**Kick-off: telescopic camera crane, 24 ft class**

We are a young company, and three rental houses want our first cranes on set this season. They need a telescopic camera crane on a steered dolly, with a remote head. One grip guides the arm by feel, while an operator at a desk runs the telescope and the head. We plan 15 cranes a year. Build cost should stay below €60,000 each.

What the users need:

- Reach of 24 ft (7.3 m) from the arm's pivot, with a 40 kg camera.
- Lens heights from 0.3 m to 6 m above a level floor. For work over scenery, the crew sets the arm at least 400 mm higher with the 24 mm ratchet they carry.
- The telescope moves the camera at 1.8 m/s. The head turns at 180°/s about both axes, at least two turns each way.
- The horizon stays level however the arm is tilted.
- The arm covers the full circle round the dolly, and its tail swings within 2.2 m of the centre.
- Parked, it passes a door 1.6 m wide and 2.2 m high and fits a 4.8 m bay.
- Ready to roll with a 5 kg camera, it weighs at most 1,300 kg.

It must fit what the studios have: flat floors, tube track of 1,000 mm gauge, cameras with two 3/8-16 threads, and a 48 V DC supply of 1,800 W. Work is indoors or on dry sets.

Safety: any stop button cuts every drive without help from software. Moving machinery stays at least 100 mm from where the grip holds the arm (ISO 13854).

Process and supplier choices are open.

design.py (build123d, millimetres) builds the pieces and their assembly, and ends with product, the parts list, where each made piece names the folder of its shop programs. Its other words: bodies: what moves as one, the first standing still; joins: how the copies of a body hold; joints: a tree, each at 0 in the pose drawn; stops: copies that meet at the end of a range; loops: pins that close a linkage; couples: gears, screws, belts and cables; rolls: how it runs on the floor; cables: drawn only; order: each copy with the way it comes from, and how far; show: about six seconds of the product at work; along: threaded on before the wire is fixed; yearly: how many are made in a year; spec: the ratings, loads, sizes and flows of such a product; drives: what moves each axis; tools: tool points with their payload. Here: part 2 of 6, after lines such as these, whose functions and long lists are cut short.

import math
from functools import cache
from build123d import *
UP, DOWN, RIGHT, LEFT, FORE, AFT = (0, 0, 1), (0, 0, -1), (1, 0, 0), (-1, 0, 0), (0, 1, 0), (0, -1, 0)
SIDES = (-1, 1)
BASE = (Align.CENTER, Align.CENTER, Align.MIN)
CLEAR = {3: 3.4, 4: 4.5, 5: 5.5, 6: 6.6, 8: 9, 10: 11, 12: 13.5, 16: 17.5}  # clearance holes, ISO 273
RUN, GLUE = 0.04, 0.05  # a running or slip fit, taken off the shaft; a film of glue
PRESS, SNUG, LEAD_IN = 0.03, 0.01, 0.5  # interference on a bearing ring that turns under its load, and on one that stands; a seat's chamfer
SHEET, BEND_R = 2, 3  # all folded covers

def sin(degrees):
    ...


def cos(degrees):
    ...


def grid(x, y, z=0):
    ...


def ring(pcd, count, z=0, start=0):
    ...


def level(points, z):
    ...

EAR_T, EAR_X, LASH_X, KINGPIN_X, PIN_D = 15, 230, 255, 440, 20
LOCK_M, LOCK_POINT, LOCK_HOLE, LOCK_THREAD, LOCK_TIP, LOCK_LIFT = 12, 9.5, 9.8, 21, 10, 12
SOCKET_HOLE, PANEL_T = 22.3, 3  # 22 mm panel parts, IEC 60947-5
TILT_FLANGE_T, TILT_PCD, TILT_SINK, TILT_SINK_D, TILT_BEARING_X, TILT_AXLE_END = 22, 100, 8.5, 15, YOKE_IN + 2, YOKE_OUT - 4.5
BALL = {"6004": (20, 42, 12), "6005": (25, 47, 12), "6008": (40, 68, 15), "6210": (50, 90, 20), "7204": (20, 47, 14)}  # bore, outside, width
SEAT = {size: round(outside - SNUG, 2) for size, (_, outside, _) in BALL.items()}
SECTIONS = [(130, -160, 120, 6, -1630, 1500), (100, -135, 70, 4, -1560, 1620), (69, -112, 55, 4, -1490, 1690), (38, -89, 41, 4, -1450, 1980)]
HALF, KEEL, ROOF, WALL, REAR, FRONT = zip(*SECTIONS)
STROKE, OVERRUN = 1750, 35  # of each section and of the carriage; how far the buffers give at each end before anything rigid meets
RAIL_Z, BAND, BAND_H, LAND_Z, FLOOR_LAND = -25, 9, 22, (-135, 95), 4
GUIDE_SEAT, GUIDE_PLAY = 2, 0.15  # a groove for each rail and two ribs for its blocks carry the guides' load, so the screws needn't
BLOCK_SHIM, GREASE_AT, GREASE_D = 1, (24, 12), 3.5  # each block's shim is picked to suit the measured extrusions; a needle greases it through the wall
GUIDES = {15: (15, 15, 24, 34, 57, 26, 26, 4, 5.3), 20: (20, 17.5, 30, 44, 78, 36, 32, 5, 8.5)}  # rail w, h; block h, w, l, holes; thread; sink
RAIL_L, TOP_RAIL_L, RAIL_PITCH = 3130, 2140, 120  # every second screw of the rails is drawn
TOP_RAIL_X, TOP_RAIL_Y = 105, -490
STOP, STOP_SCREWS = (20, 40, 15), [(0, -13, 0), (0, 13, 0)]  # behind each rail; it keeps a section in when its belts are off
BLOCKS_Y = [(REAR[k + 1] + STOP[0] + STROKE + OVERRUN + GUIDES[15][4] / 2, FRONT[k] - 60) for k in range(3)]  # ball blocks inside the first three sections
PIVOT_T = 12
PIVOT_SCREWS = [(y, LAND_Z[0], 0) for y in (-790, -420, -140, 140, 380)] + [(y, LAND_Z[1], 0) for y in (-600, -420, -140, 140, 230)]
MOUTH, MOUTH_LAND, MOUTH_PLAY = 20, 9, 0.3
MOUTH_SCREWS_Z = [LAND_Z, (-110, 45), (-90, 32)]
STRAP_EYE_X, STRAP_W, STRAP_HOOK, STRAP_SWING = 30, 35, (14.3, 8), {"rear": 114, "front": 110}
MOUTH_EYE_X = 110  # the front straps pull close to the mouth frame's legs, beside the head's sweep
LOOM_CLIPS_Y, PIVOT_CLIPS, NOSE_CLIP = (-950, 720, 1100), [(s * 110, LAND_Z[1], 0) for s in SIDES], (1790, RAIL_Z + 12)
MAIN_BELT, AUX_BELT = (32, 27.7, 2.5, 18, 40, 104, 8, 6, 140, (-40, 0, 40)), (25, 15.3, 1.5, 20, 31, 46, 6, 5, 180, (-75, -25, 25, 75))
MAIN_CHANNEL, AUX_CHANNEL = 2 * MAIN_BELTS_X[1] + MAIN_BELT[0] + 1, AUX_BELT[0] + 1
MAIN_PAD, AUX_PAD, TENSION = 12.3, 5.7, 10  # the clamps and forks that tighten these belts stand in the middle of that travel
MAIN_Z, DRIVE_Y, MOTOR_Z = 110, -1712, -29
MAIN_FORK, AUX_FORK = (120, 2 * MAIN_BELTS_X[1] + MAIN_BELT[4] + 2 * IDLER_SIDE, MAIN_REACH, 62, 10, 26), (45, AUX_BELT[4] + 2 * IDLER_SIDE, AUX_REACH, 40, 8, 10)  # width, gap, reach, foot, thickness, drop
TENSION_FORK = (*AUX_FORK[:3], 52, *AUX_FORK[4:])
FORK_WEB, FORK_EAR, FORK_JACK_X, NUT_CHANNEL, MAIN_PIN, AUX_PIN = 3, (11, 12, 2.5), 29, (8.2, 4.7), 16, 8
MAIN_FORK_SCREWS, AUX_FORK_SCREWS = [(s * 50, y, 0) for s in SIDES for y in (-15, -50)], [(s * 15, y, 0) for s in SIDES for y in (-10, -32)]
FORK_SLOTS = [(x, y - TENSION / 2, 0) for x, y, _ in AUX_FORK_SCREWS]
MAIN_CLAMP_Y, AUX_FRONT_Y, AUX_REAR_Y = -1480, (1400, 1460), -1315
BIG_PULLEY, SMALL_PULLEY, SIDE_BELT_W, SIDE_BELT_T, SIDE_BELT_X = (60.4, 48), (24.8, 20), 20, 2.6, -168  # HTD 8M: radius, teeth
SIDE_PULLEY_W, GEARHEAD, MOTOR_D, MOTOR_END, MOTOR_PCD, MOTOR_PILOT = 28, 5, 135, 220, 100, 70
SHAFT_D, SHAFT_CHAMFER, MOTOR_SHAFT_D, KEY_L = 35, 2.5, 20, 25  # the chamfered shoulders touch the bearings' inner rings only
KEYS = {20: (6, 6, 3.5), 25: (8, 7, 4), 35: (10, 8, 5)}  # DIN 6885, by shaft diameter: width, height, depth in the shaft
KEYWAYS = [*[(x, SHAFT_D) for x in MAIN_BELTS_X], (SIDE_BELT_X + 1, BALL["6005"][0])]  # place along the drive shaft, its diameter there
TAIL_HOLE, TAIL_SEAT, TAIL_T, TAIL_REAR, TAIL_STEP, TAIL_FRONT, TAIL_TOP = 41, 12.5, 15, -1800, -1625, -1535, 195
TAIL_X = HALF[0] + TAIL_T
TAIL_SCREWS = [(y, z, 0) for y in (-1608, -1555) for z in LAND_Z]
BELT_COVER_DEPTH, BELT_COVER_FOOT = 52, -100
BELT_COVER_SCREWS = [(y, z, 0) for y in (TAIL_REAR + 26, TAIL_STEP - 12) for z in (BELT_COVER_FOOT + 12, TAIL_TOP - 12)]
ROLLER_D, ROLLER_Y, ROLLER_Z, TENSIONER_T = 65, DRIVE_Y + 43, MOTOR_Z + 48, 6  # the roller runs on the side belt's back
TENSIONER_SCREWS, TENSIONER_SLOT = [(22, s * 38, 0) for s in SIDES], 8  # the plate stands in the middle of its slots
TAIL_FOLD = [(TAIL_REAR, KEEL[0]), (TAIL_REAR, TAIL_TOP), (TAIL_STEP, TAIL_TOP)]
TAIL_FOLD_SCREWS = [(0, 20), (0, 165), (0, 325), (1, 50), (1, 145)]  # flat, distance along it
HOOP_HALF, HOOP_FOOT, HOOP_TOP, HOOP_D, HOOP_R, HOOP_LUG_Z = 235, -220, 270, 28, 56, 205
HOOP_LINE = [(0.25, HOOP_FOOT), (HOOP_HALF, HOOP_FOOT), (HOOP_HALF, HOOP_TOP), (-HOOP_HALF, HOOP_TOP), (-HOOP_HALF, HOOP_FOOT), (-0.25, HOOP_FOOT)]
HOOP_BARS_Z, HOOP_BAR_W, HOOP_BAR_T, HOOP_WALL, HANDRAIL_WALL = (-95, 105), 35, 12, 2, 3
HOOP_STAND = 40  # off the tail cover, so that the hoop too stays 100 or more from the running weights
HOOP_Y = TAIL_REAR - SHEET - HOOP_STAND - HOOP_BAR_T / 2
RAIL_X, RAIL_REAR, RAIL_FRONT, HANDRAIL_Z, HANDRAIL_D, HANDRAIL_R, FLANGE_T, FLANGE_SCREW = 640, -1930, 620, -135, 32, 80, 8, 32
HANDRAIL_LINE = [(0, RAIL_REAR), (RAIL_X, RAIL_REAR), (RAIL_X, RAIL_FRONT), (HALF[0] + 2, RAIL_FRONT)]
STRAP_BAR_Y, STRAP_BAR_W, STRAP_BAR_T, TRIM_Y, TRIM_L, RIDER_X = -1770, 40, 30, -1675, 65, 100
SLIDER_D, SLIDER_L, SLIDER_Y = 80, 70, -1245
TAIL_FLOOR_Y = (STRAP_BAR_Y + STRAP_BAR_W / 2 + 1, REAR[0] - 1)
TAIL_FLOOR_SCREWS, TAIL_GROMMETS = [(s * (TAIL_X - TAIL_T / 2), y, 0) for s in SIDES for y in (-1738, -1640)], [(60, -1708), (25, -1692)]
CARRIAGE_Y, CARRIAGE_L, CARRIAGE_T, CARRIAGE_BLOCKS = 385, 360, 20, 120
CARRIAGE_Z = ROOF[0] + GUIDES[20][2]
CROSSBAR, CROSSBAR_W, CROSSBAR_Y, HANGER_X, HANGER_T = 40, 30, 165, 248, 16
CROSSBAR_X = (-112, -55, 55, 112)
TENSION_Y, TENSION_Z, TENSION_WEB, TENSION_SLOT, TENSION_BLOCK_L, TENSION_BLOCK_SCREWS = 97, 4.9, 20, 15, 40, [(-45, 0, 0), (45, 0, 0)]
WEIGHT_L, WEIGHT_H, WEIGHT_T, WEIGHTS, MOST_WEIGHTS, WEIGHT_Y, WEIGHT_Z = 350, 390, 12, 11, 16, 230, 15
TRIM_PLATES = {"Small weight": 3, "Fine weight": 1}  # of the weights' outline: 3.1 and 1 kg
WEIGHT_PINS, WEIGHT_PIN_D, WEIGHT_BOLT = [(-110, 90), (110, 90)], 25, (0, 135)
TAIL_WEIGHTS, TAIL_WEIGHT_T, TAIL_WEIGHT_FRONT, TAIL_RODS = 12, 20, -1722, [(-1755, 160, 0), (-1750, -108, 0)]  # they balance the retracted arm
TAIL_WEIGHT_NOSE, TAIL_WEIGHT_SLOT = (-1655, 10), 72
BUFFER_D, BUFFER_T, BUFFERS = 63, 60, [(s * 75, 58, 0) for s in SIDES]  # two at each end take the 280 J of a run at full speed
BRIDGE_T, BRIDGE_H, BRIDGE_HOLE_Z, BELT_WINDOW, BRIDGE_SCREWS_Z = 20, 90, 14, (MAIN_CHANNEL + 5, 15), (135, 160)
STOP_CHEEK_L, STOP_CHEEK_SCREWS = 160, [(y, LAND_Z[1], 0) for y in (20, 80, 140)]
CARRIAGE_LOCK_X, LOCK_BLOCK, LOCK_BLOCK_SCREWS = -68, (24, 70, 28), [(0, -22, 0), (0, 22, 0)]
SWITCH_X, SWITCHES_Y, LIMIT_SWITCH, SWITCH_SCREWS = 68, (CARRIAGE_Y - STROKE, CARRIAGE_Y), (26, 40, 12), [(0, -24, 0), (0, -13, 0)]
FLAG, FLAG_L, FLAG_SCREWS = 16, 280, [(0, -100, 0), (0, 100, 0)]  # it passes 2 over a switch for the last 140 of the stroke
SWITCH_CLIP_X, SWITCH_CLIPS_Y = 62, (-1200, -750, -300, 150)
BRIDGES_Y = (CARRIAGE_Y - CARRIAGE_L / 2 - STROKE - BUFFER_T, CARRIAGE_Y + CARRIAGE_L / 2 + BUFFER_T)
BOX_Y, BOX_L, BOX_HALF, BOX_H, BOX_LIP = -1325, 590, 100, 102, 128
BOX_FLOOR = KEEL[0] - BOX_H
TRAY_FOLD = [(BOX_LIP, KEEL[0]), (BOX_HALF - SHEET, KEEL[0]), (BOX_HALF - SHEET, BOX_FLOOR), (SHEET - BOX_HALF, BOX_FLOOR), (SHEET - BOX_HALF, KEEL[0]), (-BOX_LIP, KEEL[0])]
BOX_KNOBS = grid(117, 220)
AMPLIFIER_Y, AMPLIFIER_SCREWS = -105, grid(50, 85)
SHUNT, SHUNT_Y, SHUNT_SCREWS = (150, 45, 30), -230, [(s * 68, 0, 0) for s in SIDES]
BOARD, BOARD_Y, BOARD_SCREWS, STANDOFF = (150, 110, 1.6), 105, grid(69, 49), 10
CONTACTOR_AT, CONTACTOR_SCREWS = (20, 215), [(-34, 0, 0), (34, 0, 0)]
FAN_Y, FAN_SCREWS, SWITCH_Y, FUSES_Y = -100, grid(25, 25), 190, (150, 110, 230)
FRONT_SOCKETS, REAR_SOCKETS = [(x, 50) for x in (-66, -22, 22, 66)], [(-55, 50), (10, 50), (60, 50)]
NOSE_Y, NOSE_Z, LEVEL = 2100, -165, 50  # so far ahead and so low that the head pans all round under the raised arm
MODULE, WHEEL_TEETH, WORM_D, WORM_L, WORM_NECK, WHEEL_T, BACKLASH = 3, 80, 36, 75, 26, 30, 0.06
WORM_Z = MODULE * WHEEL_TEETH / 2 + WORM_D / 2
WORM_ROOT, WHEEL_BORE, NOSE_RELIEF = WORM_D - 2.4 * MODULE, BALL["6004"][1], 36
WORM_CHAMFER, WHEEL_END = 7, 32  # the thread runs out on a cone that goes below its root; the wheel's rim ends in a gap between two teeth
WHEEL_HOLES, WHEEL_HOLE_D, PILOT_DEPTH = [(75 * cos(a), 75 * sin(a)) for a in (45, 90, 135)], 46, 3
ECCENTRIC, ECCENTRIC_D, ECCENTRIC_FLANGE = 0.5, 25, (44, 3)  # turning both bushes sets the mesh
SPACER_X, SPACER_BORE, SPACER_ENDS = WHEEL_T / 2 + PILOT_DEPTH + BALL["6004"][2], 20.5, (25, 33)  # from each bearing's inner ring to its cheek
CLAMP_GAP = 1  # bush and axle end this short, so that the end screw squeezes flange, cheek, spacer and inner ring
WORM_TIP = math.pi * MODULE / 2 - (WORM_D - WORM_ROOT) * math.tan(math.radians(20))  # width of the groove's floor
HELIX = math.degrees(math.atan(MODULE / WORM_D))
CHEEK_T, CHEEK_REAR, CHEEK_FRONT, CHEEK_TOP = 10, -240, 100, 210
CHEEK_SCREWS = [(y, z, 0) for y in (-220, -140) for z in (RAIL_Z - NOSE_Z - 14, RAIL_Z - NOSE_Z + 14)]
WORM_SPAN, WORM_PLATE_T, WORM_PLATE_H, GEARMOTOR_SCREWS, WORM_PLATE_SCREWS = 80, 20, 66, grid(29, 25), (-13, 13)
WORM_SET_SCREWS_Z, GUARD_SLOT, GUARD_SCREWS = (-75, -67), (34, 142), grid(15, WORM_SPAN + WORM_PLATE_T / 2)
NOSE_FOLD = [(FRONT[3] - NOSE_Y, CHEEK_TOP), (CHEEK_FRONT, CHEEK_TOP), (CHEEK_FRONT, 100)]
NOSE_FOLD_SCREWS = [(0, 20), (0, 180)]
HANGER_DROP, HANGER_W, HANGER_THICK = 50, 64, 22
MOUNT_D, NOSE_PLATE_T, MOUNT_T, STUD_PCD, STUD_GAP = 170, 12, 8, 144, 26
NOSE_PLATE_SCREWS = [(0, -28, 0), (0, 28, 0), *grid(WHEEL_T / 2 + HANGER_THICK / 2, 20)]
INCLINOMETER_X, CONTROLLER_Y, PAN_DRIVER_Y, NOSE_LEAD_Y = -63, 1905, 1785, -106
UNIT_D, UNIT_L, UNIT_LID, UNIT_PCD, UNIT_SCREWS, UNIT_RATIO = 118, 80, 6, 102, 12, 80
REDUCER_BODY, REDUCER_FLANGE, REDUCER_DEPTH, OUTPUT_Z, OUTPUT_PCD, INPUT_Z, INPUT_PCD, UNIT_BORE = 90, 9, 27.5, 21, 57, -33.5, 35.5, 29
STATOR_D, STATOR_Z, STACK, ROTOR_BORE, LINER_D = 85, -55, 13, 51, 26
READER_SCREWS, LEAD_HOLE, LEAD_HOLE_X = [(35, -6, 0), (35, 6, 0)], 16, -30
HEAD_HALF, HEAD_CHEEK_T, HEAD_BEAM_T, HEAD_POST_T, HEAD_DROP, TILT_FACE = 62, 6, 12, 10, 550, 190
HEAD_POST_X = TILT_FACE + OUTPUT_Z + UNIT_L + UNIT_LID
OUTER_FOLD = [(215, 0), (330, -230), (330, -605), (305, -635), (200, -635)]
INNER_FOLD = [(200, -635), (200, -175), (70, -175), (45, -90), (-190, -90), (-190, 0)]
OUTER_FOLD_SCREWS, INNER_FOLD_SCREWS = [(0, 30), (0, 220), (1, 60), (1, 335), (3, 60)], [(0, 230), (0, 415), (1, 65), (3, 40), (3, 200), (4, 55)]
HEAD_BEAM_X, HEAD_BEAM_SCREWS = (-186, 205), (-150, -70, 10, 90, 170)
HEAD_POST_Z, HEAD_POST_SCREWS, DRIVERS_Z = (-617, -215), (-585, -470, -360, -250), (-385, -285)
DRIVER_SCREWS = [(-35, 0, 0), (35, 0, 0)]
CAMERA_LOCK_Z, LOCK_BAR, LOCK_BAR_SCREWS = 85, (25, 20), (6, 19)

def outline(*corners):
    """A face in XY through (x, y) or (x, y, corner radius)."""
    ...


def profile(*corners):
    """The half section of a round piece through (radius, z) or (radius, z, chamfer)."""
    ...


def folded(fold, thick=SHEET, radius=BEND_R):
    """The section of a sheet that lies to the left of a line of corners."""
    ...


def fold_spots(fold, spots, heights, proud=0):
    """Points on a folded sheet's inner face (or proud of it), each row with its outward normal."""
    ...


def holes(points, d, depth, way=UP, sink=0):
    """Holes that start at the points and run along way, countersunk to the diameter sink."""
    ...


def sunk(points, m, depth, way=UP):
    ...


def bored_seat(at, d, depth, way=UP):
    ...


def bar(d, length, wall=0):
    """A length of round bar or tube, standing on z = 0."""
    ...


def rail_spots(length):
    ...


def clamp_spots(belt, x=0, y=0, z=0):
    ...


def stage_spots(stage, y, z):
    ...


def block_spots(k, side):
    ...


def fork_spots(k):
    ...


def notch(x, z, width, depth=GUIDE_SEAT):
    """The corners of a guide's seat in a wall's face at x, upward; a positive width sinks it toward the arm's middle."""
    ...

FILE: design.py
def section_shape(k):
    """Outline and void of an extrusion as (x, z). The walls are thicker where screws go in."""
    half, keel, roof, wall = SECTIONS[k][:4]
    x, low, high = half - wall, keel + wall, roof - wall
    land = lambda z, reach, face, *seat: [(x, z - reach - 3), (face, z - reach), *seat, (face, z + reach), (x, z + reach + 3)]
    outside = [(half - 3, keel), (half, keel + 3), *(notch(half, RAIL_Z, GUIDES[15][0]) if k else []), (half, roof - 3), (half - 3, roof)]
    foot, top, rib = [(x - 2, low), (x, low + 2)], [(x, high - 2), (x - 2, high)], low + FLOOR_LAND
    if k > 1:  # lands in the floor for the stage belts' clamps
        inner = min(abs(p[0]) for p in stage_spots(k - 2, 0, 0))
        foot = [(inner - 4.5, low), (inner - 4.5, rib), (inner + 4.5, rib), (inner + 6.5, low), (x - 11, low), (x - 9, rib), (x, rib)] if k == 2 else [(inner - 7, low), (inner - 5, rib), (x, rib)]
    if k == 1:  # and in the roof for the main belts'
        middle = clamp_spots(MAIN_BELT)[-1][0]
        top += [(middle + 10, high), (middle + 6, high - 4), (middle - 6, high - 4), (middle - 10, high)]
    if k == 3:
        void = [*foot, *land(RAIL_Z, BAND_H, half - BAND), *top]
    else:
        ribs = HALF[k + 1] + GUIDES[15][2] - 2 * GUIDE_SEAT
        band = land(RAIL_Z, BAND_H, ribs, *notch(ribs, RAIL_Z, -GUIDES[15][3], GUIDE_SEAT + BLOCK_SHIM))
        under, over = (land(z, 6, half - MOUTH_LAND) for z in MOUTH_SCREWS_Z[k])
        void = [*foot, *under, *band, *over, *top]
    if k == 0:
        void = [(95, low), (101, low + 6), (x - 8, low + 6), (x - 8, -118), (x, -110), *band, (x, 70), (x - 8, 78), (x - 8, high - 6), (92, high - 6), (90, high - 4)]
    return [side + [(-x, z) for x, z in side[::-1]] for side in (outside, void)]


def section(k):
    """An arm section with the holes for its guides, mouth frame, idler forks and belt clamps."""
    outside, void = section_shape(k)
    with BuildPart() as tube:
        with BuildSketch(Plane.XZ.offset(-REAR[k])):
            add(outline(*outside))
            add(outline(*void), mode=Mode.SUBTRACT)
        extrude(amount=REAR[k] - FRONT[k])
        for s in SIDES:
            inward = (-s, 0, 0)
            if k > 0:
                holes([(s * HALF[k], REAR[k] + STOP[0] + RAIL_L / 2 + y, RAIL_Z) for y in rail_spots(RAIL_L)], 4, BAND, inward)
                holes([(s * HALF[k], REAR[k] + STOP[0] / 2, RAIL_Z + z) for _, z, _ in STOP_SCREWS], 5, BAND, inward)
            if k < 3:
                sunk(block_spots(k, s), 4, BAND, inward)
                holes([(s * HALF[k], y + GREASE_AT[0], RAIL_Z + s * GREASE_AT[1]) for y in BLOCKS_Y[k]], GREASE_D, BAND, inward)
                holes([(s * HALF[k], FRONT[k] - MOUTH / 2, z) for z in MOUTH_SCREWS_Z[k]], 6, MOUTH_LAND if k else 14, inward)
        if k in (1, 2):
            sunk(fork_spots(k), 5, WALL[k])
            holes(stage_spots(k - 1, AUX_REAR_Y + STROKE, KEEL[k]), 8, WALL[k])  # at full stroke a key reaches the next section's clamp
        if k < 2:
            sunk(stage_spots(k, AUX_FRONT_Y[k], KEEL[k]), 5, WALL[k])
        else:
            holes(stage_spots(k - 2, AUX_REAR_Y, KEEL[k]), 5, WALL[k] + FLOOR_LAND)
    return tube.part


def make_fixed_section():
    with BuildPart() as tube:
        add(section(0))
        for s in SIDES:
            flange = [(RAIL_FRONT + i * FLANGE_SCREW, HANDRAIL_Z, 0) for i in SIDES]
            cheek = [(BRIDGES_Y[1] + BRIDGE_T + y, z, 0) for y, z, _ in STOP_CHEEK_SCREWS]
            holes([(s * HALF[0], y, z) for y, z, _ in PIVOT_SCREWS + TAIL_SCREWS + flange + cheek], 8, 14, (-s, 0, 0))
            holes([(s * TOP_RAIL_X, TOP_RAIL_Y + y, ROOF[0]) for y in rail_spots(TOP_RAIL_L)], 5, 12, DOWN)
        lock = [(CARRIAGE_LOCK_X, CARRIAGE_Y + y, ROOF[0]) for _, y, _ in LOCK_BLOCK_SCREWS]
        holes(lock + [(x, FRONT[0] + y, ROOF[0]) for x, y, _ in MAIN_FORK_SCREWS], 8, 10, DOWN)
        holes(clamp_spots(MAIN_BELT, 0, MAIN_CLAMP_Y, ROOF[0]), 12, 10, DOWN)  # a key reaches the first section's clamp
        switches = [(SWITCH_X, y + j, ROOF[0]) for y in SWITCHES_Y for _, j, _ in SWITCH_SCREWS]
        holes(switches + [(SWITCH_CLIP_X, y, ROOF[0]) for y in SWITCH_CLIPS_Y], 4, 10, DOWN)
        holes([(x, BOX_Y + y, KEEL[0]) for x, y, _ in BOX_KNOBS], 6, 12)
        holes([(-HALF[0], y, LAND_Z[0]) for y in LOOM_CLIPS_Y], 6, 14, RIGHT)
    return tube.part


def make_first_section():
    with BuildPart() as tube:
        add(section(1))
        holes(clamp_spots(MAIN_BELT, 0, MAIN_CLAMP_Y, ROOF[1]), 6, 8, DOWN)
    return tube.part


def make_second_section():
    return section(2)


def make_third_section():
    with BuildPart() as tube:
        add(section(3))
        for s in SIDES:
            holes([(s * HALF[3], NOSE_Y + y, NOSE_Z + z) for y, z, _ in CHEEK_SCREWS], 6, BAND, (-s, 0, 0))
        holes([(0, CONTROLLER_Y + s * 48, ROOF[3]) for s in SIDES] + [(0, PAN_DRIVER_Y + y, ROOF[3]) for y, _, _ in DRIVER_SCREWS], 4, WALL[3], DOWN)
        holes([(-HALF[3], *NOSE_CLIP)], 6, BAND, RIGHT)
    return tube.part


def make_section_stop():
    with BuildPart() as stop:
        Box(*STOP, align=BASE)
        holes(STOP_SCREWS, CLEAR[5], STOP[2])
    return stop.part


def make_block_shim():
    _, _, _, wide, long, along, across, m, _ = GUIDES[15]
    with BuildPart() as shim:
        with BuildSketch():
            RectangleRounded(long, wide, 1)
            SlotOverall(long - 8, 6, mode=Mode.SUBTRACT)  # for the tips of the rail screws in that wall
        extrude(amount=BLOCK_SHIM)
        holes(grid(along / 2, across / 2), CLEAR[m], BLOCK_SHIM)
        holes([GREASE_AT], GREASE_D, BLOCK_SHIM)
    return shim.part


def mouth_frame(k):
    """A U that keeps a section's mouth from spreading: the fixed one's lies under it, the others' on top."""
    x = HALF[k] + MOUTH_PLAY
    shut, open_end, way = (KEEL[k], ROOF[k], -1) if k == 0 else (ROOF[k], KEEL[k], 1)
    with BuildPart() as frame:
        extrude(outline((-x, open_end), (-x, shut), (x, shut), (x, open_end), (x + MOUTH, open_end, 8), (x + MOUTH, shut + way * MOUTH, 15),
                        (-x - MOUTH, shut + way * MOUTH, 15), (-x - MOUTH, open_end, 8)), MOUTH)
        for s in SIDES:
            holes([(s * (x + MOUTH), z, MOUTH / 2) for z in MOUTH_SCREWS_Z[k]], CLEAR[6], MOUTH, (-s, 0, 0))
        if k == 0:
            holes([(s * MOUTH_EYE_X, shut - MOUTH, MOUTH / 2) for s in SIDES], 12, MOUTH, FORE)
    return frame.part


def make_fixed_mouth_frame():
    return mouth_frame(0)


def make_first_mouth_frame():
    return mouth_frame(1)


def make_second_mouth_frame():
    return mouth_frame(2)


def make_pivot_plate():
    low, high = KEEL[0] + 5, ROOF[0] - 5
    with BuildPart() as plate:
        with BuildSketch():
            add(outline((-870, low, 10), (440, low, 10), (250, high, 10), (-660, high, 10)))
            for top, foot in (((-655, -585), (-800, -730)), ((-545, -470), (-690, -615)), ((-430, -200), (-575, -200))):
                add(outline((top[0], 72, 10), (foot[0], -112, 10), (foot[1], -112, 10), (top[1], 72, 10)), mode=Mode.SUBTRACT)
        extrude(amount=PIVOT_T)
        holes(PIVOT_SCREWS, CLEAR[8], PIVOT_T)
        holes(ring(TILT_PCD, 6), 8, PIVOT_T)
        holes(PIVOT_CLIPS, 6, PIVOT_T)
        holes([(0, 0)], 25, PIVOT_T)
    return plate.part


def belt_pad(belt, thick, channel, length):
    """Lies on a wall, with a channel for the belts' backs."""
    with BuildPart() as pad:
        Box(belt[5], length, thick, align=BASE)
        with Locations((0, 0, thick - belt[2])):
            Box(channel, length, belt[2], align=BASE, mode=Mode.SUBTRACT)
    return pad.part


def make_main_belt_pad():
    """The tension screw's head and its key lie in the slot between the belts."""
    length = MAIN_BELT[8]
    with BuildPart() as pad:
        add(belt_pad(MAIN_BELT, MAIN_PAD, MAIN_CHANNEL, length))
        with BuildSketch():
            with Locations((0, TENSION_WEB)):
                RectangleRounded(TENSION_SLOT, length, 3)
        extrude(amount=MAIN_PAD, mode=Mode.SUBTRACT)
        holes(clamp_spots(MAIN_BELT), CLEAR[MAIN_BELT[7]], MAIN_PAD)
        holes([(0, -length / 2, TENSION_Z)], CLEAR[5], TENSION_WEB, FORE)
    return pad.part


def make_tension_block():
    """Under the carriage; a screw through each clamp draws that end of the main belts toward it."""
    with BuildPart() as block:
        add(belt_pad(MAIN_BELT, MAIN_PAD, MAIN_CHANNEL, TENSION_BLOCK_L))
        holes(TENSION_BLOCK_SCREWS, 6, MAIN_PAD)
        holes([(0, -TENSION_BLOCK_L / 2, TENSION_Z)], 5, TENSION_BLOCK_L, FORE)
    return block.part


def make_stage_belt_pad():
    with BuildPart() as pad:
        add(belt_pad(AUX_BELT, AUX_PAD, AUX_CHANNEL, AUX_BELT[8]))
        holes(clamp_spots(AUX_BELT), CLEAR[AUX_BELT[7]], AUX_PAD)
    return pad.part


def idler_fork(width, gap, reach, foot, thick, drop, axle_z, pin, ears=False):
    """Lies on a wall (z = 0) and hooks over its end (y = 0), which takes the belt's pull."""
    x, tip, (out, long, _) = width / 2, reach + pin + 2, FORK_EAR
    side = [(x, -foot, 4), *[(x, 0, 4.5), (x + out, 0), (x + out, long, 2), (x, long, 4.5)] * ears, (x, tip, 2), (gap / 2, tip), (gap / 2, FORK_WEB, 5)]
    with BuildPart() as fork:
        with BuildSketch(Plane.XY.offset(-drop)):
            add(outline(*side, *[(-x, *rest) for x, *rest in side[::-1]]))
        extrude(amount=drop + thick)
        Box(2 * width, foot, drop, align=(Align.CENTER, Align.MAX, Align.MAX), mode=Mode.SUBTRACT)
        holes([(-x, reach, axle_z)], pin - PRESS, width, RIGHT)
    return fork.part


def make_main_idler_fork():
    with BuildPart() as fork:
        add(idler_fork(*MAIN_FORK, MAIN_Z - ROOF[0], MAIN_PIN))
        holes(MAIN_FORK_SCREWS, CLEAR[8], MAIN_FORK[4])
    return fork.part


def make_stage_idler_fork():
    with BuildPart() as fork:
        add(idler_fork(*AUX_FORK, -WALL[1] / 2, AUX_PIN))
        holes(AUX_FORK_SCREWS, 5, AUX_FORK[4])
    return fork.part


def make_stage_tension_fork():
    """Two set screws push it off the floor's end to tighten a stage belt; its nuts slide in channels, and can't turn."""
    thick, (wide, deep) = TENSION_FORK[4], NUT_CHANNEL
    first, last = FORK_SLOTS[:2]
    with BuildPart() as fork:
        add(idler_fork(*TENSION_FORK, -WALL[1] / 2, AUX_PIN, ears=True))
        with Locations(*[(s * (TENSION_FORK[0] / 2 + 10), 0, FORK_EAR[2]) for s in SIDES]):  # the ears pass under the next stage's belt
            Box(20, 60, thick, align=BASE, mode=Mode.SUBTRACT)
        with BuildSketch():
            with Locations(*FORK_SLOTS):
                SlotCenterToCenter(TENSION, CLEAR[5], rotation=90)
        extrude(amount=thick, mode=Mode.SUBTRACT)
        with BuildSketch(Plane.XY.offset(thick)):
            with Locations(*[(s * first[0], (first[1] + last[1]) / 2) for s in SIDES]):
                SlotCenterToCenter(first[1] - last[1] + TENSION + 4, wide, rotation=90)
        extrude(amount=-deep, mode=Mode.SUBTRACT)
        holes([(s * FORK_JACK_X, 0, -WALL[1] / 2) for s in SIDES], 5, FORK_EAR[1], FORE)
    return fork.part


def make_buffer_bridge():
    """Stands at each end of the carriage's way, against the tail plates or the stop cheeks. The belts' window is too narrow for a finger."""
    with BuildPart() as bridge:
        with BuildSketch():
            add(outline((-TAIL_X, 0), (TAIL_X, 0), (TAIL_X, BRIDGE_H, 25), (-TAIL_X, BRIDGE_H, 25)))
            with Locations((0, round(MAIN_Z + MAIN_BELT[1] + MAIN_BELT[2] / 2 - ROOF[0]))):
                RectangleRounded(*BELT_WINDOW, 4, mode=Mode.SUBTRACT)
        extrude(amount=BRIDGE_T)
        holes(bridge_spots(0), CLEAR[8], BRIDGE_T)
        holes(BUFFERS, 10, BRIDGE_T)
        holes([(-SWITCH_X, BRIDGE_HOLE_Z)], LEAD_HOLE, BRIDGE_T)  # for the limit switches' cables
    return bridge.part


def bridge_spots(z):
    return [(s * (TAIL_X - TAIL_T / 2), height - ROOF[0], z) for s in SIDES for height in BRIDGE_SCREWS_Z]


def make_stop_cheek():
    """Backs the front bridge. x and y are the arm's y and z, from the bridge's face."""
    low = LAND_Z[1] - 15
    with BuildPart() as cheek:
        extrude(outline((0, low, 5), (STOP_CHEEK_L, low, 10), (STOP_CHEEK_L, ROOF[0], 10), (25, TAIL_TOP, 10), (0, TAIL_TOP)), TAIL_T)
        holes(STOP_CHEEK_SCREWS, CLEAR[8], TAIL_T)
        holes([(0, z, TAIL_T / 2) for z in BRIDGE_SCREWS_Z], 8, 20, RIGHT)
    return cheek.part


def make_lock_block():
    """The carriage's pin goes into it for loading and transport."""
    with BuildPart() as block:
        Box(*LOCK_BLOCK, align=BASE)
        sunk(level(LOCK_BLOCK_SCREWS, LOCK_BLOCK[2]), 8, LOCK_BLOCK[2], DOWN)
        holes([(0, 0)], LOCK_HOLE, LOCK_BLOCK[2])
    return block.part


def tail_plate(side):
    """x and y are the arm's y and z. The bearing seat opens toward the arm's middle."""
    inner, way = (0, UP) if side > 0 else (TAIL_T, DOWN)
    with BuildPart() as plate:
        extrude(outline((TAIL_REAR, KEEL[0]), (TAIL_FRONT, KEEL[0], 10), (TAIL_FRONT, ROOF[0], 10), (TAIL_STEP, ROOF[0]), (TAIL_STEP, TAIL_TOP), (TAIL_REAR, TAIL_TOP, BEND_R + 1)), TAIL_T)
        bored_seat((DRIVE_Y, MAIN_Z, inner), SEAT["6005"], TAIL_SEAT, way)
        holes([(DRIVE_Y, MAIN_Z)], TAIL_HOLE, TAIL_T)
        holes(TAIL_SCREWS, CLEAR[8], TAIL_T)
        holes([(TAIL_STEP, z, TAIL_T / 2) for z in BRIDGE_SCREWS_Z], 8, 20, LEFT)
        holes([(TAIL_REAR, z, TAIL_T / 2) for z in HOOP_BARS_Z], 8, 18, RIGHT)
        holes([(STRAP_BAR_Y + s * 10, KEEL[0], TAIL_T / 2) for s in SIDES], 6, 16, FORE)
        holes([(y, KEEL[0], TAIL_T / 2) for _, y, _ in TAIL_FLOOR_SCREWS[:2]], 4, 10, FORE)
        for points, out in fold_spots(TAIL_FOLD, TAIL_FOLD_SCREWS[1:], [TAIL_T / 2]):
            holes(points, 4, 10, -out)
    return plate.part


def make_left_tail_plate():
    with BuildPart() as plate:
        add(tail_plate(-1))
        bored_seat((DRIVE_Y, MOTOR_Z, TAIL_T), MOTOR_PILOT, TAIL_T, DOWN)
        sunk([(DRIVE_Y + y, MOTOR_Z + z, 0) for y, z, _ in ring(MOTOR_PCD, 4)], 8, TAIL_T)
        holes(BELT_COVER_SCREWS, 5, TAIL_T)
        holes(TAIL_RODS, 10, TAIL_T)
        holes([(ROLLER_Y + y, ROLLER_Z + z) for y, z, _ in TENSIONER_SCREWS], 6, TAIL_T)
    return plate.part


def make_right_tail_plate():
    with BuildPart() as plate:
        add(tail_plate(1))
        holes([(DRIVE_Y, MOTOR_Z)], MOTOR_D + 3, TAIL_T)
        holes([(TRIM_Y, KEEL[0], TAIL_T / 2)], 8, 20, FORE)
    return plate.part


def key_floor(d):
    return d / 2 - KEYS[d][2]


def make_drive_shaft():
    """z is the arm's x. Keyways to DIN 6885 for the main pulleys, in line so that both belts pull alike, and for the side pulley."""
    r, low, high = (BALL["6005"][0] + SNUG) / 2, SIDE_BELT_X - SIDE_PULLEY_W / 2 + 0.2, HALF[0] + BALL["6005"][2]
    with BuildPart() as shaft:
        revolve(profile((0, low), (r, low, 1), (r, -HALF[0]), (SHAFT_D / 2, -HALF[0], SHAFT_CHAMFER), (SHAFT_D / 2, HALF[0], SHAFT_CHAMFER), (r, HALF[0]), (r, high, 1), (0, high)), Axis.Z)
        for z, d in KEYWAYS:
            wide, _, deep = KEYS[d]
            with BuildSketch(Plane.YZ.offset(key_floor(d))):
                with Locations((0, z)):
                    SlotOverall(KEY_L, wide, rotation=90)
            extrude(amount=deep, mode=Mode.SUBTRACT)
    return shaft.part


def make_tensioner_plate():
    with BuildPart() as plate:
        with BuildSketch():
            add(outline((-13, -50, 6), (36, -50, 6), (36, 50, 6), (-13, 50, 6)))
            with Locations(*TENSIONER_SCREWS):
                SlotCenterToCenter(TENSIONER_SLOT, CLEAR[6], mode=Mode.SUBTRACT)
        extrude(amount=TENSIONER_T)
        holes([(0, 0)], 10, TENSIONER_T)
    return plate.part


def make_belt_cover():
    """Open toward z = 0, where it meets the left tail plate."""
    size, middle = (TAIL_STEP - TAIL_REAR, TAIL_TOP - BELT_COVER_FOOT), ((TAIL_STEP + TAIL_REAR) / 2, (TAIL_TOP + BELT_COVER_FOOT) / 2)
    with BuildPart() as cover:
        with BuildSketch():
            with Locations(middle):
                RectangleRounded(*size, 12)
        extrude(amount=-BELT_COVER_DEPTH)
        fillet(cover.edges().group_by(Axis.Z)[0], 5)
        with BuildSketch():
            with Locations(middle):
                RectangleRounded(size[0] - 6, size[1] - 6, 9)
            with Locations(*BELT_COVER_SCREWS):
                Circle(9.5, mode=Mode.SUBTRACT)
        extrude(amount=3 - BELT_COVER_DEPTH, mode=Mode.SUBTRACT)
        holes(BELT_COVER_SCREWS, CLEAR[5], BELT_COVER_DEPTH, DOWN)
        holes(level(BELT_COVER_SCREWS, -8), 11, BELT_COVER_DEPTH, DOWN)
    return cover.part


def make_tail_cover():
    edges = [s * (TAIL_X - TAIL_T / 2) for s in SIDES]
    with BuildPart() as cover:
        extrude(folded(TAIL_FOLD), TAIL_X, both=True)
        for points, out in fold_spots(TAIL_FOLD, TAIL_FOLD_SCREWS[1:], edges):
            holes(points, CLEAR[4], SHEET, out)
        holes([(TAIL_REAR, z, x) for z in HOOP_BARS_Z for x in edges], CLEAR[8], SHEET, LEFT)
    return cover.part


def make_tail_floor():  # keeps hands out of the drive from below
    rear, front = TAIL_FLOOR_Y
    with BuildPart() as sheet:
        extrude(outline((-TAIL_X, rear, 3), (TAIL_X, rear, 3), (TAIL_X, front, 3), (-TAIL_X, front, 3)), SHEET)
        holes(TAIL_FLOOR_SCREWS, CLEAR[4], SHEET)
        holes([(TAIL_X - TAIL_T / 2, TRIM_Y)], CLEAR[8], SHEET)
        holes(TAIL_GROMMETS, LEAD_HOLE, SHEET)
    return sheet.part


def make_hoop():
    """One tube, butt-welded in the middle of its foot."""
    return bent_tube(HOOP_LINE, HOOP_D, HOOP_WALL, HOOP_R)


def bent_tube(corners, d, wall, radius):
    with BuildPart() as tube:
        with BuildLine() as path:
            FilletPolyline(*corners, radius=radius)
        with BuildSketch(Plane(Vector(corners[0]), z_dir=Vector(corners[1]) - Vector(corners[0]))):
            Circle(d / 2)
            Circle(d / 2 - wall, mode=Mode.SUBTRACT)
        sweep(path=path.wire())
    return tube.part


def make_hoop_bar():
    """For a heavier camera, weights and trim plates of the carriage's kind are bolted to the upper bar's two M12 holes."""
    with BuildPart() as flat:
        Box(2 * HOOP_HALF - HOOP_D, HOOP_BAR_W, HOOP_BAR_T, align=BASE)
        sunk([(s * (TAIL_X - TAIL_T / 2), 0, HOOP_BAR_T) for s in SIDES], 8, HOOP_BAR_T, DOWN)
        holes([(x, 0) for x, _ in WEIGHT_PINS], 12, HOOP_BAR_T)
    return flat.part


def make_hoop_lug():
    return bar(26, 12, 6)


def make_hoop_spacer():  # between the tail cover and a hoop bar, round its screw
    return bar(24, HOOP_STAND, 7.5)


def make_handrail():
    """The left one is the right one turned over; they are butt-welded behind the hoop."""
    return bent_tube(HANDRAIL_LINE, HANDRAIL_D, HANDRAIL_WALL, HANDRAIL_R)


def make_rail_spacer():  # between hoop and handrail
    return bar(26, HOOP_Y - RAIL_REAR - (HOOP_D + HANDRAIL_D) / 2, 6)


def make_rail_flange():
    with BuildPart() as flange:
        with BuildSketch():
            SlotOverall(2 * FLANGE_SCREW + 28, 46)
            Circle(HANDRAIL_D / 2 + 0.15, mode=Mode.SUBTRACT)
        extrude(amount=FLANGE_T)
        holes([(s * FLANGE_SCREW, 0) for s in SIDES], CLEAR[8], FLANGE_T)
    return flange.part


def make_strap_bar():
    with BuildPart() as flat:
        Box(2 * TAIL_X, STRAP_BAR_W, STRAP_BAR_T, align=BASE)
        holes(grid(TAIL_X - TAIL_T / 2, 10), CLEAR[6], STRAP_BAR_T)
        holes([(x, 0) for x in (-STRAP_EYE_X, STRAP_EYE_X)], 12, STRAP_BAR_T)
    return flat.part


def make_trim_weight():
    with BuildPart() as weight:
        revolve(profile((CLEAR[8] / 2, 0), (25, 0, 1), (25, TRIM_L, 1), (CLEAR[8] / 2, TRIM_L)), Axis.Z)
    return weight.part


def make_rider_weight():
    """The finest trim, hooked over a side of the handrail. It waits on the rear leg."""
    r = HANDRAIL_D / 2
    with BuildPart() as rider:
        with BuildSketch():
            add(outline((-24, -r - 16, 6), (r + 16, -r - 16, 14), (r + 16, r + 14, 14), (-24, r + 14, 6)))
            with Locations((-r, -0.25)):
                SlotOverall(4 * r + 0.5, 2 * r + 0.5, mode=Mode.SUBTRACT)
        extrude(amount=20)
        holes([(0, -r - 16, 10)], 8, 18, FORE)
    return rider.part


def make_sliding_weight():
    """Hangs over a side of the handrail, and is slid along it to trim the balance: the pair gives 80 N m, more than a small weight on the hoop."""
    slot = HANDRAIL_D + 0.5
    with BuildPart() as weight:
        Cylinder(SLIDER_D / 2, SLIDER_L, align=BASE)
        with BuildSketch():
            with Locations((-SLIDER_D / 2, -0.25)):
                SlotCenterToCenter(SLIDER_D, slot)
        extrude(amount=SLIDER_L, mode=Mode.SUBTRACT)
        holes([(0, -SLIDER_D / 2, SLIDER_L / 2)], 8, SLIDER_D / 2, FORE)
    return weight.part


# ======== Counterweight
def make_carriage_plate():
    with BuildPart() as plate:
        with BuildSketch():
            RectangleRounded(2 * HALF[0], CARRIAGE_L, 8)
        extrude(amount=CARRIAGE_T)
        holes([(x + i, y + j) for x, y, _ in grid(TOP_RAIL_X, CARRIAGE_BLOCKS) for i, j, _ in grid(GUIDES[20][6] / 2, GUIDES[20][5] / 2)], CLEAR[5], CARRIAGE_T)
        holes([(x, s * CROSSBAR_Y) for x in CROSSBAR_X for s in SIDES], 10, CARRIAGE_T)
        holes(TENSION_BLOCK_SCREWS, CLEAR[6], CARRIAGE_T)
        holes([(SWITCH_X, y) for _, y, _ in FLAG_SCREWS], CLEAR[5], CARRIAGE_T)
        holes([(CARRIAGE_LOCK_X, 0)], LOCK_M, CARRIAGE_T)
        with BuildSketch():
            with Locations(*[p for s in SIDES for p in clamp_spots(MAIN_BELT, 0, s * TENSION_Y)]):
                SlotCenterToCenter(TENSION, CLEAR[6], rotation=90)
        extrude(amount=CARRIAGE_T, mode=Mode.SUBTRACT)
    return plate.part


def make_switch_flag():
    with BuildPart() as flag:
        Box(FLAG, FLAG_L, FLAG, align=BASE)
        holes(FLAG_SCREWS, 5, FLAG)
    return flag.part


def make_crossbar():
    with BuildPart() as beam:
        Box(2 * HANGER_X, CROSSBAR_W, CROSSBAR, align=BASE)
        holes([(x, 0) for x in CROSSBAR_X], CLEAR[10], CROSSBAR)
        for s in SIDES:
            holes([(s * HANGER_X, 0, CROSSBAR / 2 + z) for z in (-10, 10)], 8, 26, (-s, 0, 0))
    return beam.part


def hanger(side):
    """x and y are the arm's y and z; the screws are sunk in the face that the weights lie on."""
    top, rear, front = CARRIAGE_Z + CARRIAGE_T + CROSSBAR, WEIGHT_Y - WEIGHT_L / 2 + 15, CARRIAGE_Y + CROSSBAR_Y + 22
    outer, way = (HANGER_T, DOWN) if side > 0 else (0, UP)
    with BuildPart() as plate:
        extrude(outline((rear, -140, 20), (WEIGHT_Y + WEIGHT_L / 2 - 15, -140, 20), (WEIGHT_Y + WEIGHT_L / 2 - 15, 60, 40), (front, top - 55, 15), (front, top + 5, 10), (rear, top + 5, 10)), HANGER_T)
        sunk([(CARRIAGE_Y + s * CROSSBAR_Y, top - CROSSBAR / 2 + z, outer) for s in SIDES for z in (-10, 10)], 8, HANGER_T, way)
        holes([(WEIGHT_Y + y, WEIGHT_Z + z) for y, z in WEIGHT_PINS], WEIGHT_PIN_D + 0.4, HANGER_T)
        holes([(WEIGHT_Y + WEIGHT_BOLT[0], WEIGHT_Z + WEIGHT_BOLT[1])], 16, HANGER_T)
    return plate.part

def make_left_hanger():
    return hanger(-1)


def make_right_hanger():
    return hanger(1)


def make_weight_pin():
    return bar(WEIGHT_PIN_D, HANGER_T + MOST_WEIGHTS * WEIGHT_T)


def weight_plate(thick):
    with BuildPart() as plate:
        with BuildSketch():
            RectangleRounded(WEIGHT_L, WEIGHT_H, 12)
            with Locations((0, 30)):
                SlotOverall(110, 30, mode=Mode.SUBTRACT)  # hand hold
        extrude(amount=thick)
        holes(WEIGHT_PINS, WEIGHT_PIN_D + 1, thick)
        holes([WEIGHT_BOLT], 18, thick)
    return plate.part


def make_weight():
    return weight_plate(WEIGHT_T)


def make_small_weight():
    return weight_plate(TRIM_PLATES["Small weight"])


def make_fine_weight():
    return weight_plate(TRIM_PLATES["Fine weight"])


def make_tail_weight():  # lies round the motor and the main pulley
    with BuildPart() as plate:
        with BuildSketch():
            add(outline((TAIL_REAR + 1, KEEL[0] + 1, 5), (TAIL_WEIGHT_FRONT, KEEL[0] + 1, 5), (TAIL_WEIGHT_FRONT, TAIL_WEIGHT_NOSE[1]), (*TAIL_WEIGHT_NOSE, 5),
                        (TAIL_WEIGHT_NOSE[0], TAIL_TOP - 1, 5), (TAIL_REAR + 1, TAIL_TOP - 1, 5)))
            with Locations((DRIVE_Y, MOTOR_Z)):
                Circle(MOTOR_D / 2 + 2.5, mode=Mode.SUBTRACT)
            with Locations((DRIVE_Y + TAIL_WEIGHT_SLOT, MAIN_Z)):
                SlotCenterToCenter(2 * TAIL_WEIGHT_SLOT, TAIL_WEIGHT_SLOT, mode=Mode.SUBTRACT)
        extrude(amount=TAIL_WEIGHT_T)
        holes(TAIL_RODS, CLEAR[10], TAIL_WEIGHT_T)
    return plate.part


# ======== Electronics box
def make_box_tray():
    """x and y are the arm's x and z; z runs rearward from the box's middle."""
    mid = BOX_FLOOR + BOX_H / 2
    with BuildPart() as tray:
        extrude(folded(TRAY_FOLD), BOX_L / 2, both=True)
        holes([(x, KEEL[0], -y) for x, y, _ in BOX_KNOBS], CLEAR[6], SHEET, AFT)
        holes([(x, BOX_FLOOR, -AMPLIFIER_Y - y) for x, y, _ in AMPLIFIER_SCREWS], CLEAR[4], SHEET, AFT)
        holes([(CONTACTOR_AT[0] + x, BOX_FLOOR, -CONTACTOR_AT[1]) for x, _, _ in CONTACTOR_SCREWS], CLEAR[4], SHEET, AFT)
        holes([(x, BOX_FLOOR, -SHUNT_Y) for x, _, _ in SHUNT_SCREWS], CLEAR[4], SHEET, AFT)
        holes([(x, BOX_FLOOR, -BOARD_Y - y) for x, y, _ in BOARD_SCREWS], CLEAR[3], SHEET, AFT)
        holes([(-BOX_HALF, mid, -y) for y in (SWITCH_Y, *FUSES_Y)], SOCKET_HOLE, SHEET, RIGHT)
        holes([(BOX_HALF, mid + z, -FAN_Y - y) for y, z, _ in FAN_SCREWS], CLEAR[4], SHEET, LEFT)
        with BuildSketch(Plane.YZ.offset(-BOX_HALF)):  # air inlet
            with Locations((mid, 0)):
                with GridLocations(1, 16, 1, 11):
                    SlotOverall(56, 6)
        with BuildSketch(Plane.YZ.offset(BOX_HALF - SHEET)):  # fan outlet
            with Locations((mid, -FAN_Y)):
                with GridLocations(1, 9, 1, 5):
                    SlotOverall(48, 6)
        extrude(amount=SHEET, mode=Mode.SUBTRACT)
    return tray.part


def box_end(sockets):
    x = BOX_HALF - SHEET
    with BuildPart() as end:
        extrude(outline((-x, 0, BEND_R + 1), (x, 0, BEND_R + 1), (x, BOX_H - 1), (-x, BOX_H - 1)), PANEL_T)
        holes(sockets, SOCKET_HOLE, PANEL_T)
    return end.part


def make_box_front():
    return box_end(FRONT_SOCKETS)


def make_box_rear():
    return box_end(REAR_SOCKETS)


def make_main_board():
    with BuildPart() as board:
        Box(*BOARD, align=BASE)
        holes(BOARD_SCREWS, 3.2, BOARD[2])
    return board.part


# ======== Levelling nose, about its pivot
def make_nose_cheek():
    with BuildPart() as cheek:
        extrude(outline((CHEEK_REAR, 90, 10), (-110, 90, 20), (0, -55, 32), (CHEEK_FRONT, 80, 20), (CHEEK_FRONT, CHEEK_TOP, BEND_R + 1), (CHEEK_REAR, CHEEK_TOP, 10)), CHEEK_T)
        holes([(-ECCENTRIC, 0)], ECCENTRIC_D, CHEEK_T)
        holes(CHEEK_SCREWS + [(s * (WORM_SPAN + WORM_PLATE_T - 7), WORM_Z + z) for s in SIDES for z in WORM_PLATE_SCREWS], CLEAR[6], CHEEK_T)
        for points, out in fold_spots(NOSE_FOLD, NOSE_FOLD_SCREWS, [CHEEK_T / 2]):
            holes(points, 4, 10, -out)
    return cheek.part


def make_eccentric_bush():
    """Carries an end of the nose axle. A pin spanner turns it until the mesh has no play to feel; the axle's end screw then clamps it."""
    r, (flange, thick) = (ECCENTRIC_D - RUN / 2) / 2, ECCENTRIC_FLANGE
    with BuildPart() as bush:
        revolve(profile((0, CLAMP_GAP - CHEEK_T), (r, CLAMP_GAP - CHEEK_T, 0.5), (r, 0), (flange / 2, 0), (flange / 2, thick, 0.5), (0, thick)), Axis.Z)
        holes([(ECCENTRIC, 0, thick)], PIN_D, CHEEK_T + thick, DOWN)
        holes([(0, s * (flange / 2 - 3.5), thick) for s in SIDES], 3, thick, DOWN)
    return bush.part


def make_worm_plate():
    """The bearing seat opens toward z = 0. The gear motor, or the nose cover, is screwed to the other face."""
    with BuildPart() as plate:
        Box(2 * HALF[3], WORM_PLATE_H, WORM_PLATE_T, align=BASE)
        bored_seat((0, 0), SEAT["7204"], BALL["7204"][2])
        holes([(0, 0)], NOSE_RELIEF, WORM_PLATE_T)
        holes(level(GEARMOTOR_SCREWS, WORM_PLATE_T), 5, 14, DOWN)
        holes([(x, -WORM_PLATE_H / 2, WORM_PLATE_T / 2) for x, _, _ in GUARD_SCREWS[::2]], 4, 10, FORE)
        for s in SIDES:
            holes([(s * HALF[3], y, WORM_PLATE_T - 7) for y in WORM_PLATE_SCREWS], 6, 14, (-s, 0, 0))
    return plate.part


def make_worm_guard():  # shuts the mesh off from below
    with BuildPart() as guard:
        with BuildSketch():
            Rectangle(2 * HALF[3] - 1, 2 * (WORM_SPAN + WORM_PLATE_T))
            RectangleRounded(*GUARD_SLOT, 2, mode=Mode.SUBTRACT)
        extrude(amount=SHEET)
        holes(GUARD_SCREWS, CLEAR[4], SHEET)
    return guard.part


def worm_blank():
    tip, r, end = WORM_D / 2 + MODULE, (BALL["7204"][0] + SNUG) / 2, WORM_SPAN + BALL["7204"][2]
    with BuildPart() as blank:
        revolve(profile((0, -end), (r, -end, 0.5), (r, -WORM_SPAN), (WORM_NECK / 2, -WORM_SPAN), (WORM_NECK / 2, -WORM_L / 2), (tip, -WORM_L / 2, WORM_CHAMFER), (tip, WORM_L / 2, WORM_CHAMFER),
                        (WORM_NECK / 2, WORM_L / 2), (WORM_NECK / 2, WORM_SPAN), (r, WORM_SPAN), (r, end, 0.5), (0, end)), Axis.Z)
        holes([(0, 0, -end)], 12, 32)
        holes([(-WORM_NECK / 2, 0, z) for z in WORM_SET_SCREWS_Z], 5, WORM_NECK / 2, RIGHT)
    return blank.part


def make_worm():
    """One start, right-handed; at 4.8 degrees of lead it holds the head without power only while friction stays above about 0.08."""
    lead, root, out = math.pi * MODULE, WORM_ROOT / 2, WORM_D / 2 + MODULE + 0.5
    wide = WORM_TIP / 2 + (out - root) * math.tan(math.radians(20))
    groove = Solid.sweep(profile((root, -WORM_TIP / 2), (out, -wide), (out, wide), (root, WORM_TIP / 2)), Wire([Edge.make_helix(lead, lead, WORM_D / 2)]), is_frenet=True)
    with BuildPart() as worm:
        add(worm_blank())
        for turn in range(-5, 5):
            add(Pos(0, 0, turn * lead) * groove, mode=Mode.SUBTRACT)
    return worm.part


def gear_outline():
    """The involute teeth of the upper half, 20 degrees, with one tooth on +y."""
    pitch = MODULE * WHEEL_TEETH / 2
    base, radii = pitch * cos(20), (pitch - 1.25 * MODULE, pitch, pitch + MODULE)
    involute = lambda r: math.degrees(math.sqrt(r * r / base**2 - 1) - math.acos(base / r))
    half = lambda r: math.degrees((math.pi * MODULE / 2 - BACKLASH) / 2 / pitch) + involute(pitch) - involute(r)
    edges = []
    for k in range(2 - WHEEL_TEETH // 4, WHEEL_TEETH // 4 - 1):
        mid = 90 + 360 * k / WHEEL_TEETH
        rise, fall = ([Vector(r * cos(mid + s * half(r)), r * sin(mid + s * half(r))) for r in radii] for s in SIDES)
        after = Vector(radii[0], 0).rotate(Axis.Z, mid + 360 / WHEEL_TEETH - half(radii[0]))
        edges += [Edge.make_three_point_arc(*rise), Edge.make_line(rise[2], fall[2]), Edge.make_three_point_arc(*fall[::-1]), Edge.make_line(fall[0], after)]
    skirt = Wire.make_polygon([after, (-pitch, -pitch), (pitch, -pitch), edges[0].position_at(0)], close=False)
    return Face(Wire(edges + skirt.edges()))


def wheel_blank():
    """Half round; its flat side carries the nose plate."""
    tip = MODULE * (WHEEL_TEETH / 2 + 1)
    with BuildPart() as blank:
        with BuildSketch():
            Circle(tip)
            add(outline((-130, 130), (-130, WHEEL_END), (-96, WHEEL_END, 10), (-42, -HANGER_DROP), (42, -HANGER_DROP), (96, WHEEL_END, 10), (130, WHEEL_END), (130, 130)), mode=Mode.INTERSECT)
            with Locations(*WHEEL_HOLES):
                Circle(WHEEL_HOLE_D / 2, mode=Mode.SUBTRACT)
        extrude(amount=WHEEL_T / 2, both=True)
        Hole(WHEEL_BORE / 2)
        holes([(y, -HANGER_DROP, 0) for _, y, _ in NOSE_PLATE_SCREWS[:2]], 8, 22, FORE)
    return blank.part


def make_worm_wheel():  # hobbed straight through, without a throat, and run in with the worm
    twist = math.degrees((WHEEL_T + 2) * math.tan(math.radians(HELIX)) / (MODULE * WHEEL_TEETH / 2))
    teeth = Solid.extrude_linear_with_rotation(Pos(0, 0, -WHEEL_T / 2 - 1) * Rot(0, 0, -twist / 2) * gear_outline(), (0, 0, 0), (0, 0, WHEEL_T + 2), twist)
    with BuildPart() as wheel:
        add(wheel_blank())
        add(teeth, mode=Mode.INTERSECT)
    return wheel.part


def make_nose_hanger():
    with BuildPart() as block:
        with BuildSketch():
            Circle(HANGER_W / 2)
            Rectangle(HANGER_W, HANGER_DROP, align=(Align.CENTER, Align.MAX))
        extrude(amount=HANGER_THICK)
        bored_seat((0, 0), SEAT["6004"], PILOT_DEPTH + BALL["6004"][2])
        holes([(0, 0)], NOSE_RELIEF, HANGER_THICK)
        holes([(s * 20, -HANGER_DROP, HANGER_THICK / 2) for s in SIDES], 8, 22, FORE)
    return block.part


def make_wheel_pilot():  # centres the worm wheel on both hangers' bearing seats
    outer, half = (WHEEL_BORE - RUN) / 2, WHEEL_T / 2 + PILOT_DEPTH
    with BuildPart() as pilot:
        revolve(profile((NOSE_RELIEF / 2, -half), (outer, -half, 0.5), (outer, half, 0.5), (NOSE_RELIEF / 2, half)), Axis.Z)
    return pilot.part


def make_nose_axle():
    r, seat, collar = (PIN_D - RUN / 2) / 2, (BALL["6004"][0] + SNUG) / 2, WHEEL_T / 2 + PILOT_DEPTH
    end, step = HALF[3] + CHEEK_T + ECCENTRIC_FLANGE[1] - CLAMP_GAP, SPACER_X
    half = [(12.5, collar), (seat, collar), (seat, step), (r, step + 1), (r, end, 0.5), (0, end)]
    with BuildPart() as axle:
        revolve(profile(*half, *[(x, -z, *chamfer) for x, z, *chamfer in half[::-1]]), Axis.Z)
        for s in SIDES:
            holes([(0, 0, s * end)], 8, 22, (0, 0, -s))
    return axle.part


def make_axle_spacer():
    bore, small, large, length = SPACER_BORE / 2, SPACER_ENDS[0] / 2, SPACER_ENDS[1] / 2, HALF[3] - SPACER_X
    with BuildPart() as spacer:
        revolve(profile((bore, 0), (small, 0), (large, length / 2), (large, length), (bore, length)), Axis.Z)
    return spacer.part


def make_nose_plate():
    with BuildPart() as plate:
        Cylinder(MOUNT_D / 2, NOSE_PLATE_T, align=BASE)
        sunk(NOSE_PLATE_SCREWS, 8, NOSE_PLATE_T)
        holes(ring(STUD_PCD, 3), 10, NOSE_PLATE_T)
        holes([(INCLINOMETER_X, s * 17) for s in SIDES], 4, NOSE_PLATE_T)
    return plate.part


def make_nose_cover():
    with BuildPart() as cover:
        extrude(folded(NOSE_FOLD), HALF[3] + CHEEK_T, both=True)
        for points, out in fold_spots(NOSE_FOLD, NOSE_FOLD_SCREWS, [s * (HALF[3] + CHEEK_T / 2) for s in SIDES]):
            holes(points, CLEAR[4], SHEET, out)
        holes([(CHEEK_FRONT, WORM_Z + z, x) for x, z, _ in GEARMOTOR_SCREWS], CLEAR[5], SHEET, RIGHT)
        holes([(NOSE_LEAD_Y, CHEEK_TOP, 0)], 12, SHEET, FORE)  # for the motor's cable
    return cover.part


# ======== Remote head
def make_head_mount():
    with BuildPart() as plate:
        Cylinder(MOUNT_D / 2, MOUNT_T, align=BASE)
        Hole(16)
        holes(ring(STUD_PCD, 3), CLEAR[10], MOUNT_T)
        sunk(ring(UNIT_PCD, 6, MOUNT_T, 30), 5, MOUNT_T, DOWN)
        holes([(LEAD_HOLE_X, 0)], LEAD_HOLE - 3, MOUNT_T)  # for the motor's leads
    return plate.part


def make_unit_housing():
    r, body, stator = UNIT_D / 2, REDUCER_BODY / 2, STATOR_D / 2 + 0.03
    with BuildPart() as housing:
        revolve(profile((body, 0, 0.5), (r, 0, 1), (r, -UNIT_L, 1), (stator - 2, -UNIT_L, 1), (stator - 2, STATOR_Z), (stator, STATOR_Z), (stator, -30, 0.5), (body, -30)), Axis.Z)
        holes(ring(UNIT_PCD, UNIT_SCREWS), 4, 15, DOWN)
        holes(ring(UNIT_PCD, 6, -UNIT_L, 30), 5, 18)
    return housing.part


def make_unit_lid():
    with BuildPart() as lid:
        revolve(profile((LINER_D / 2 + 0.03, 0, 1), (UNIT_D / 2, 0, 0.5), (UNIT_D / 2, UNIT_LID), (STATOR_D / 2 - 2.02, UNIT_LID), (STATOR_D / 2 - 2.02, UNIT_LID + 3, 0.5), (LINER_D / 2 + 0.03, UNIT_LID + 3, 0.5)), Axis.Z)
        holes(ring(UNIT_PCD, 6, 0, 30), CLEAR[5], UNIT_LID)
        sunk(READER_SCREWS, 3, UNIT_LID + 3)
        holes([(LEAD_HOLE_X, 0)], LEAD_HOLE, UNIT_LID + 3)  # for the motor's leads
    return lid.part


def make_rotor_shaft():
    r, bore = ROTOR_BORE / 2 - 0.03, UNIT_BORE / 2
    with BuildPart() as shaft:
        revolve(profile((bore, INPUT_Z), (21, INPUT_Z), (21, INPUT_Z + 3, 0.3), (27.5, INPUT_Z + 3, 0.5), (27.5, STATOR_Z + STACK + 2), (r, STATOR_Z + STACK + 2), (r, -68, 0.5),
                        (21.5, -68, 0.5), (21.5, -50), (bore, -50)), Axis.Z)
        holes(ring(INPUT_PCD, 6, -50), CLEAR[3], INPUT_Z + 50)
    return shaft.part


def make_cable_liner():
    return bar(LINER_D, UNIT_LID + UNIT_L + OUTPUT_Z + 4, 1)


def make_head_cheek():
    """x and y are the head's x and z."""
    radii = [BEND_R + 1] * 4 + [0, BEND_R + 1, BEND_R + 1, BEND_R + 1, BEND_R + 1, 0]
    corners = [(*p, r) for p, r in zip(OUTER_FOLD + INNER_FOLD[1:], [0, *radii[1:]])]
    with BuildPart() as cheek:
        extrude(outline(*corners), HEAD_CHEEK_T)
        holes([(x, -HEAD_BEAM_T / 2) for x in HEAD_BEAM_SCREWS] + [(HEAD_POST_X + HEAD_POST_T / 2, z) for z in HEAD_POST_SCREWS], CLEAR[4], HEAD_CHEEK_T)
        holes(lock_bar_spots(0), CLEAR[4], HEAD_CHEEK_T)
        for fold, spots in ((OUTER_FOLD, OUTER_FOLD_SCREWS), (INNER_FOLD, INNER_FOLD_SCREWS)):
            for points, out in fold_spots(fold, spots, [HEAD_CHEEK_T / 2]):
                holes(points, 3, 10, -out)
    return cheek.part


def lock_bar_spots(z):
    return [(INNER_FOLD[0][0] + x, CAMERA_LOCK_Z - HEAD_DROP, z) for x in LOCK_BAR_SCREWS]


def make_lock_bar():
    """Between the cheeks; the cradle's pin goes into it for rigging and transport."""
    with BuildPart() as flat:
        Box(*LOCK_BAR, 2 * HEAD_HALF, align=(Align.MIN, Align.CENTER, Align.CENTER))
        holes([(0, 0, 0)], LOCK_HOLE, LOCK_BAR[0], RIGHT)
        for s in SIDES:
            holes([(x, 0, s * HEAD_HALF) for x in LOCK_BAR_SCREWS], 4, 15, (0, 0, -s))
    return flat.part


def make_head_beam():
    with BuildPart() as beam:
        extrude(outline((HEAD_BEAM_X[0], -HEAD_HALF), (HEAD_BEAM_X[1], -HEAD_HALF), (HEAD_BEAM_X[1], HEAD_HALF), (HEAD_BEAM_X[0], HEAD_HALF)), HEAD_BEAM_T)
        Hole(19)
        holes(ring(OUTPUT_PCD, UNIT_SCREWS), CLEAR[4], HEAD_BEAM_T)
        for s in SIDES:
            holes([(x, s * HEAD_HALF, HEAD_BEAM_T / 2) for x in HEAD_BEAM_SCREWS], 4, 15, (0, -s, 0))
    return beam.part


def make_head_post():
    """x and y are the head's y and z."""
    with BuildPart() as post:
        extrude(outline((-HEAD_HALF, HEAD_POST_Z[0]), (HEAD_HALF, HEAD_POST_Z[0]), (HEAD_HALF, HEAD_POST_Z[1]), (-HEAD_HALF, HEAD_POST_Z[1])), HEAD_POST_T)
        with BuildSketch():  # cable ways
            with Locations((0, 20 - HEAD_DROP)):
                SlotCenterToCenter(40, 32, rotation=90)
            with Locations((0, 100 - HEAD_DROP)):
                SlotCenterToCenter(30, 32, rotation=90)
        extrude(amount=HEAD_POST_T, mode=Mode.SUBTRACT)
        sunk([(y, z - HEAD_DROP, HEAD_POST_T) for y, z, _ in ring(UNIT_PCD, 6)], 5, HEAD_POST_T, DOWN)
        holes([(y, z) for z in DRIVERS_Z for y, _, _ in DRIVER_SCREWS], 4, HEAD_POST_T)
        for s in SIDES:
            holes([(s * HEAD_HALF, z, HEAD_POST_T / 2) for z in HEAD_POST_SCREWS], 4, 15, (-s, 0, 0))
    return post.part


def head_cover(fold, spots):
    with BuildPart() as cover:
        extrude(folded(fold), HEAD_HALF + HEAD_CHEEK_T, both=True)
        for points, out in fold_spots(fold, spots, [s * (HEAD_HALF + HEAD_CHEEK_T / 2) for s in SIDES]):
            holes(points, CLEAR[3], SHEET, out)
    return cover.part


def make_head_outer_cover():
    return head_cover(OUTER_FOLD, OUTER_FOLD_SCREWS)
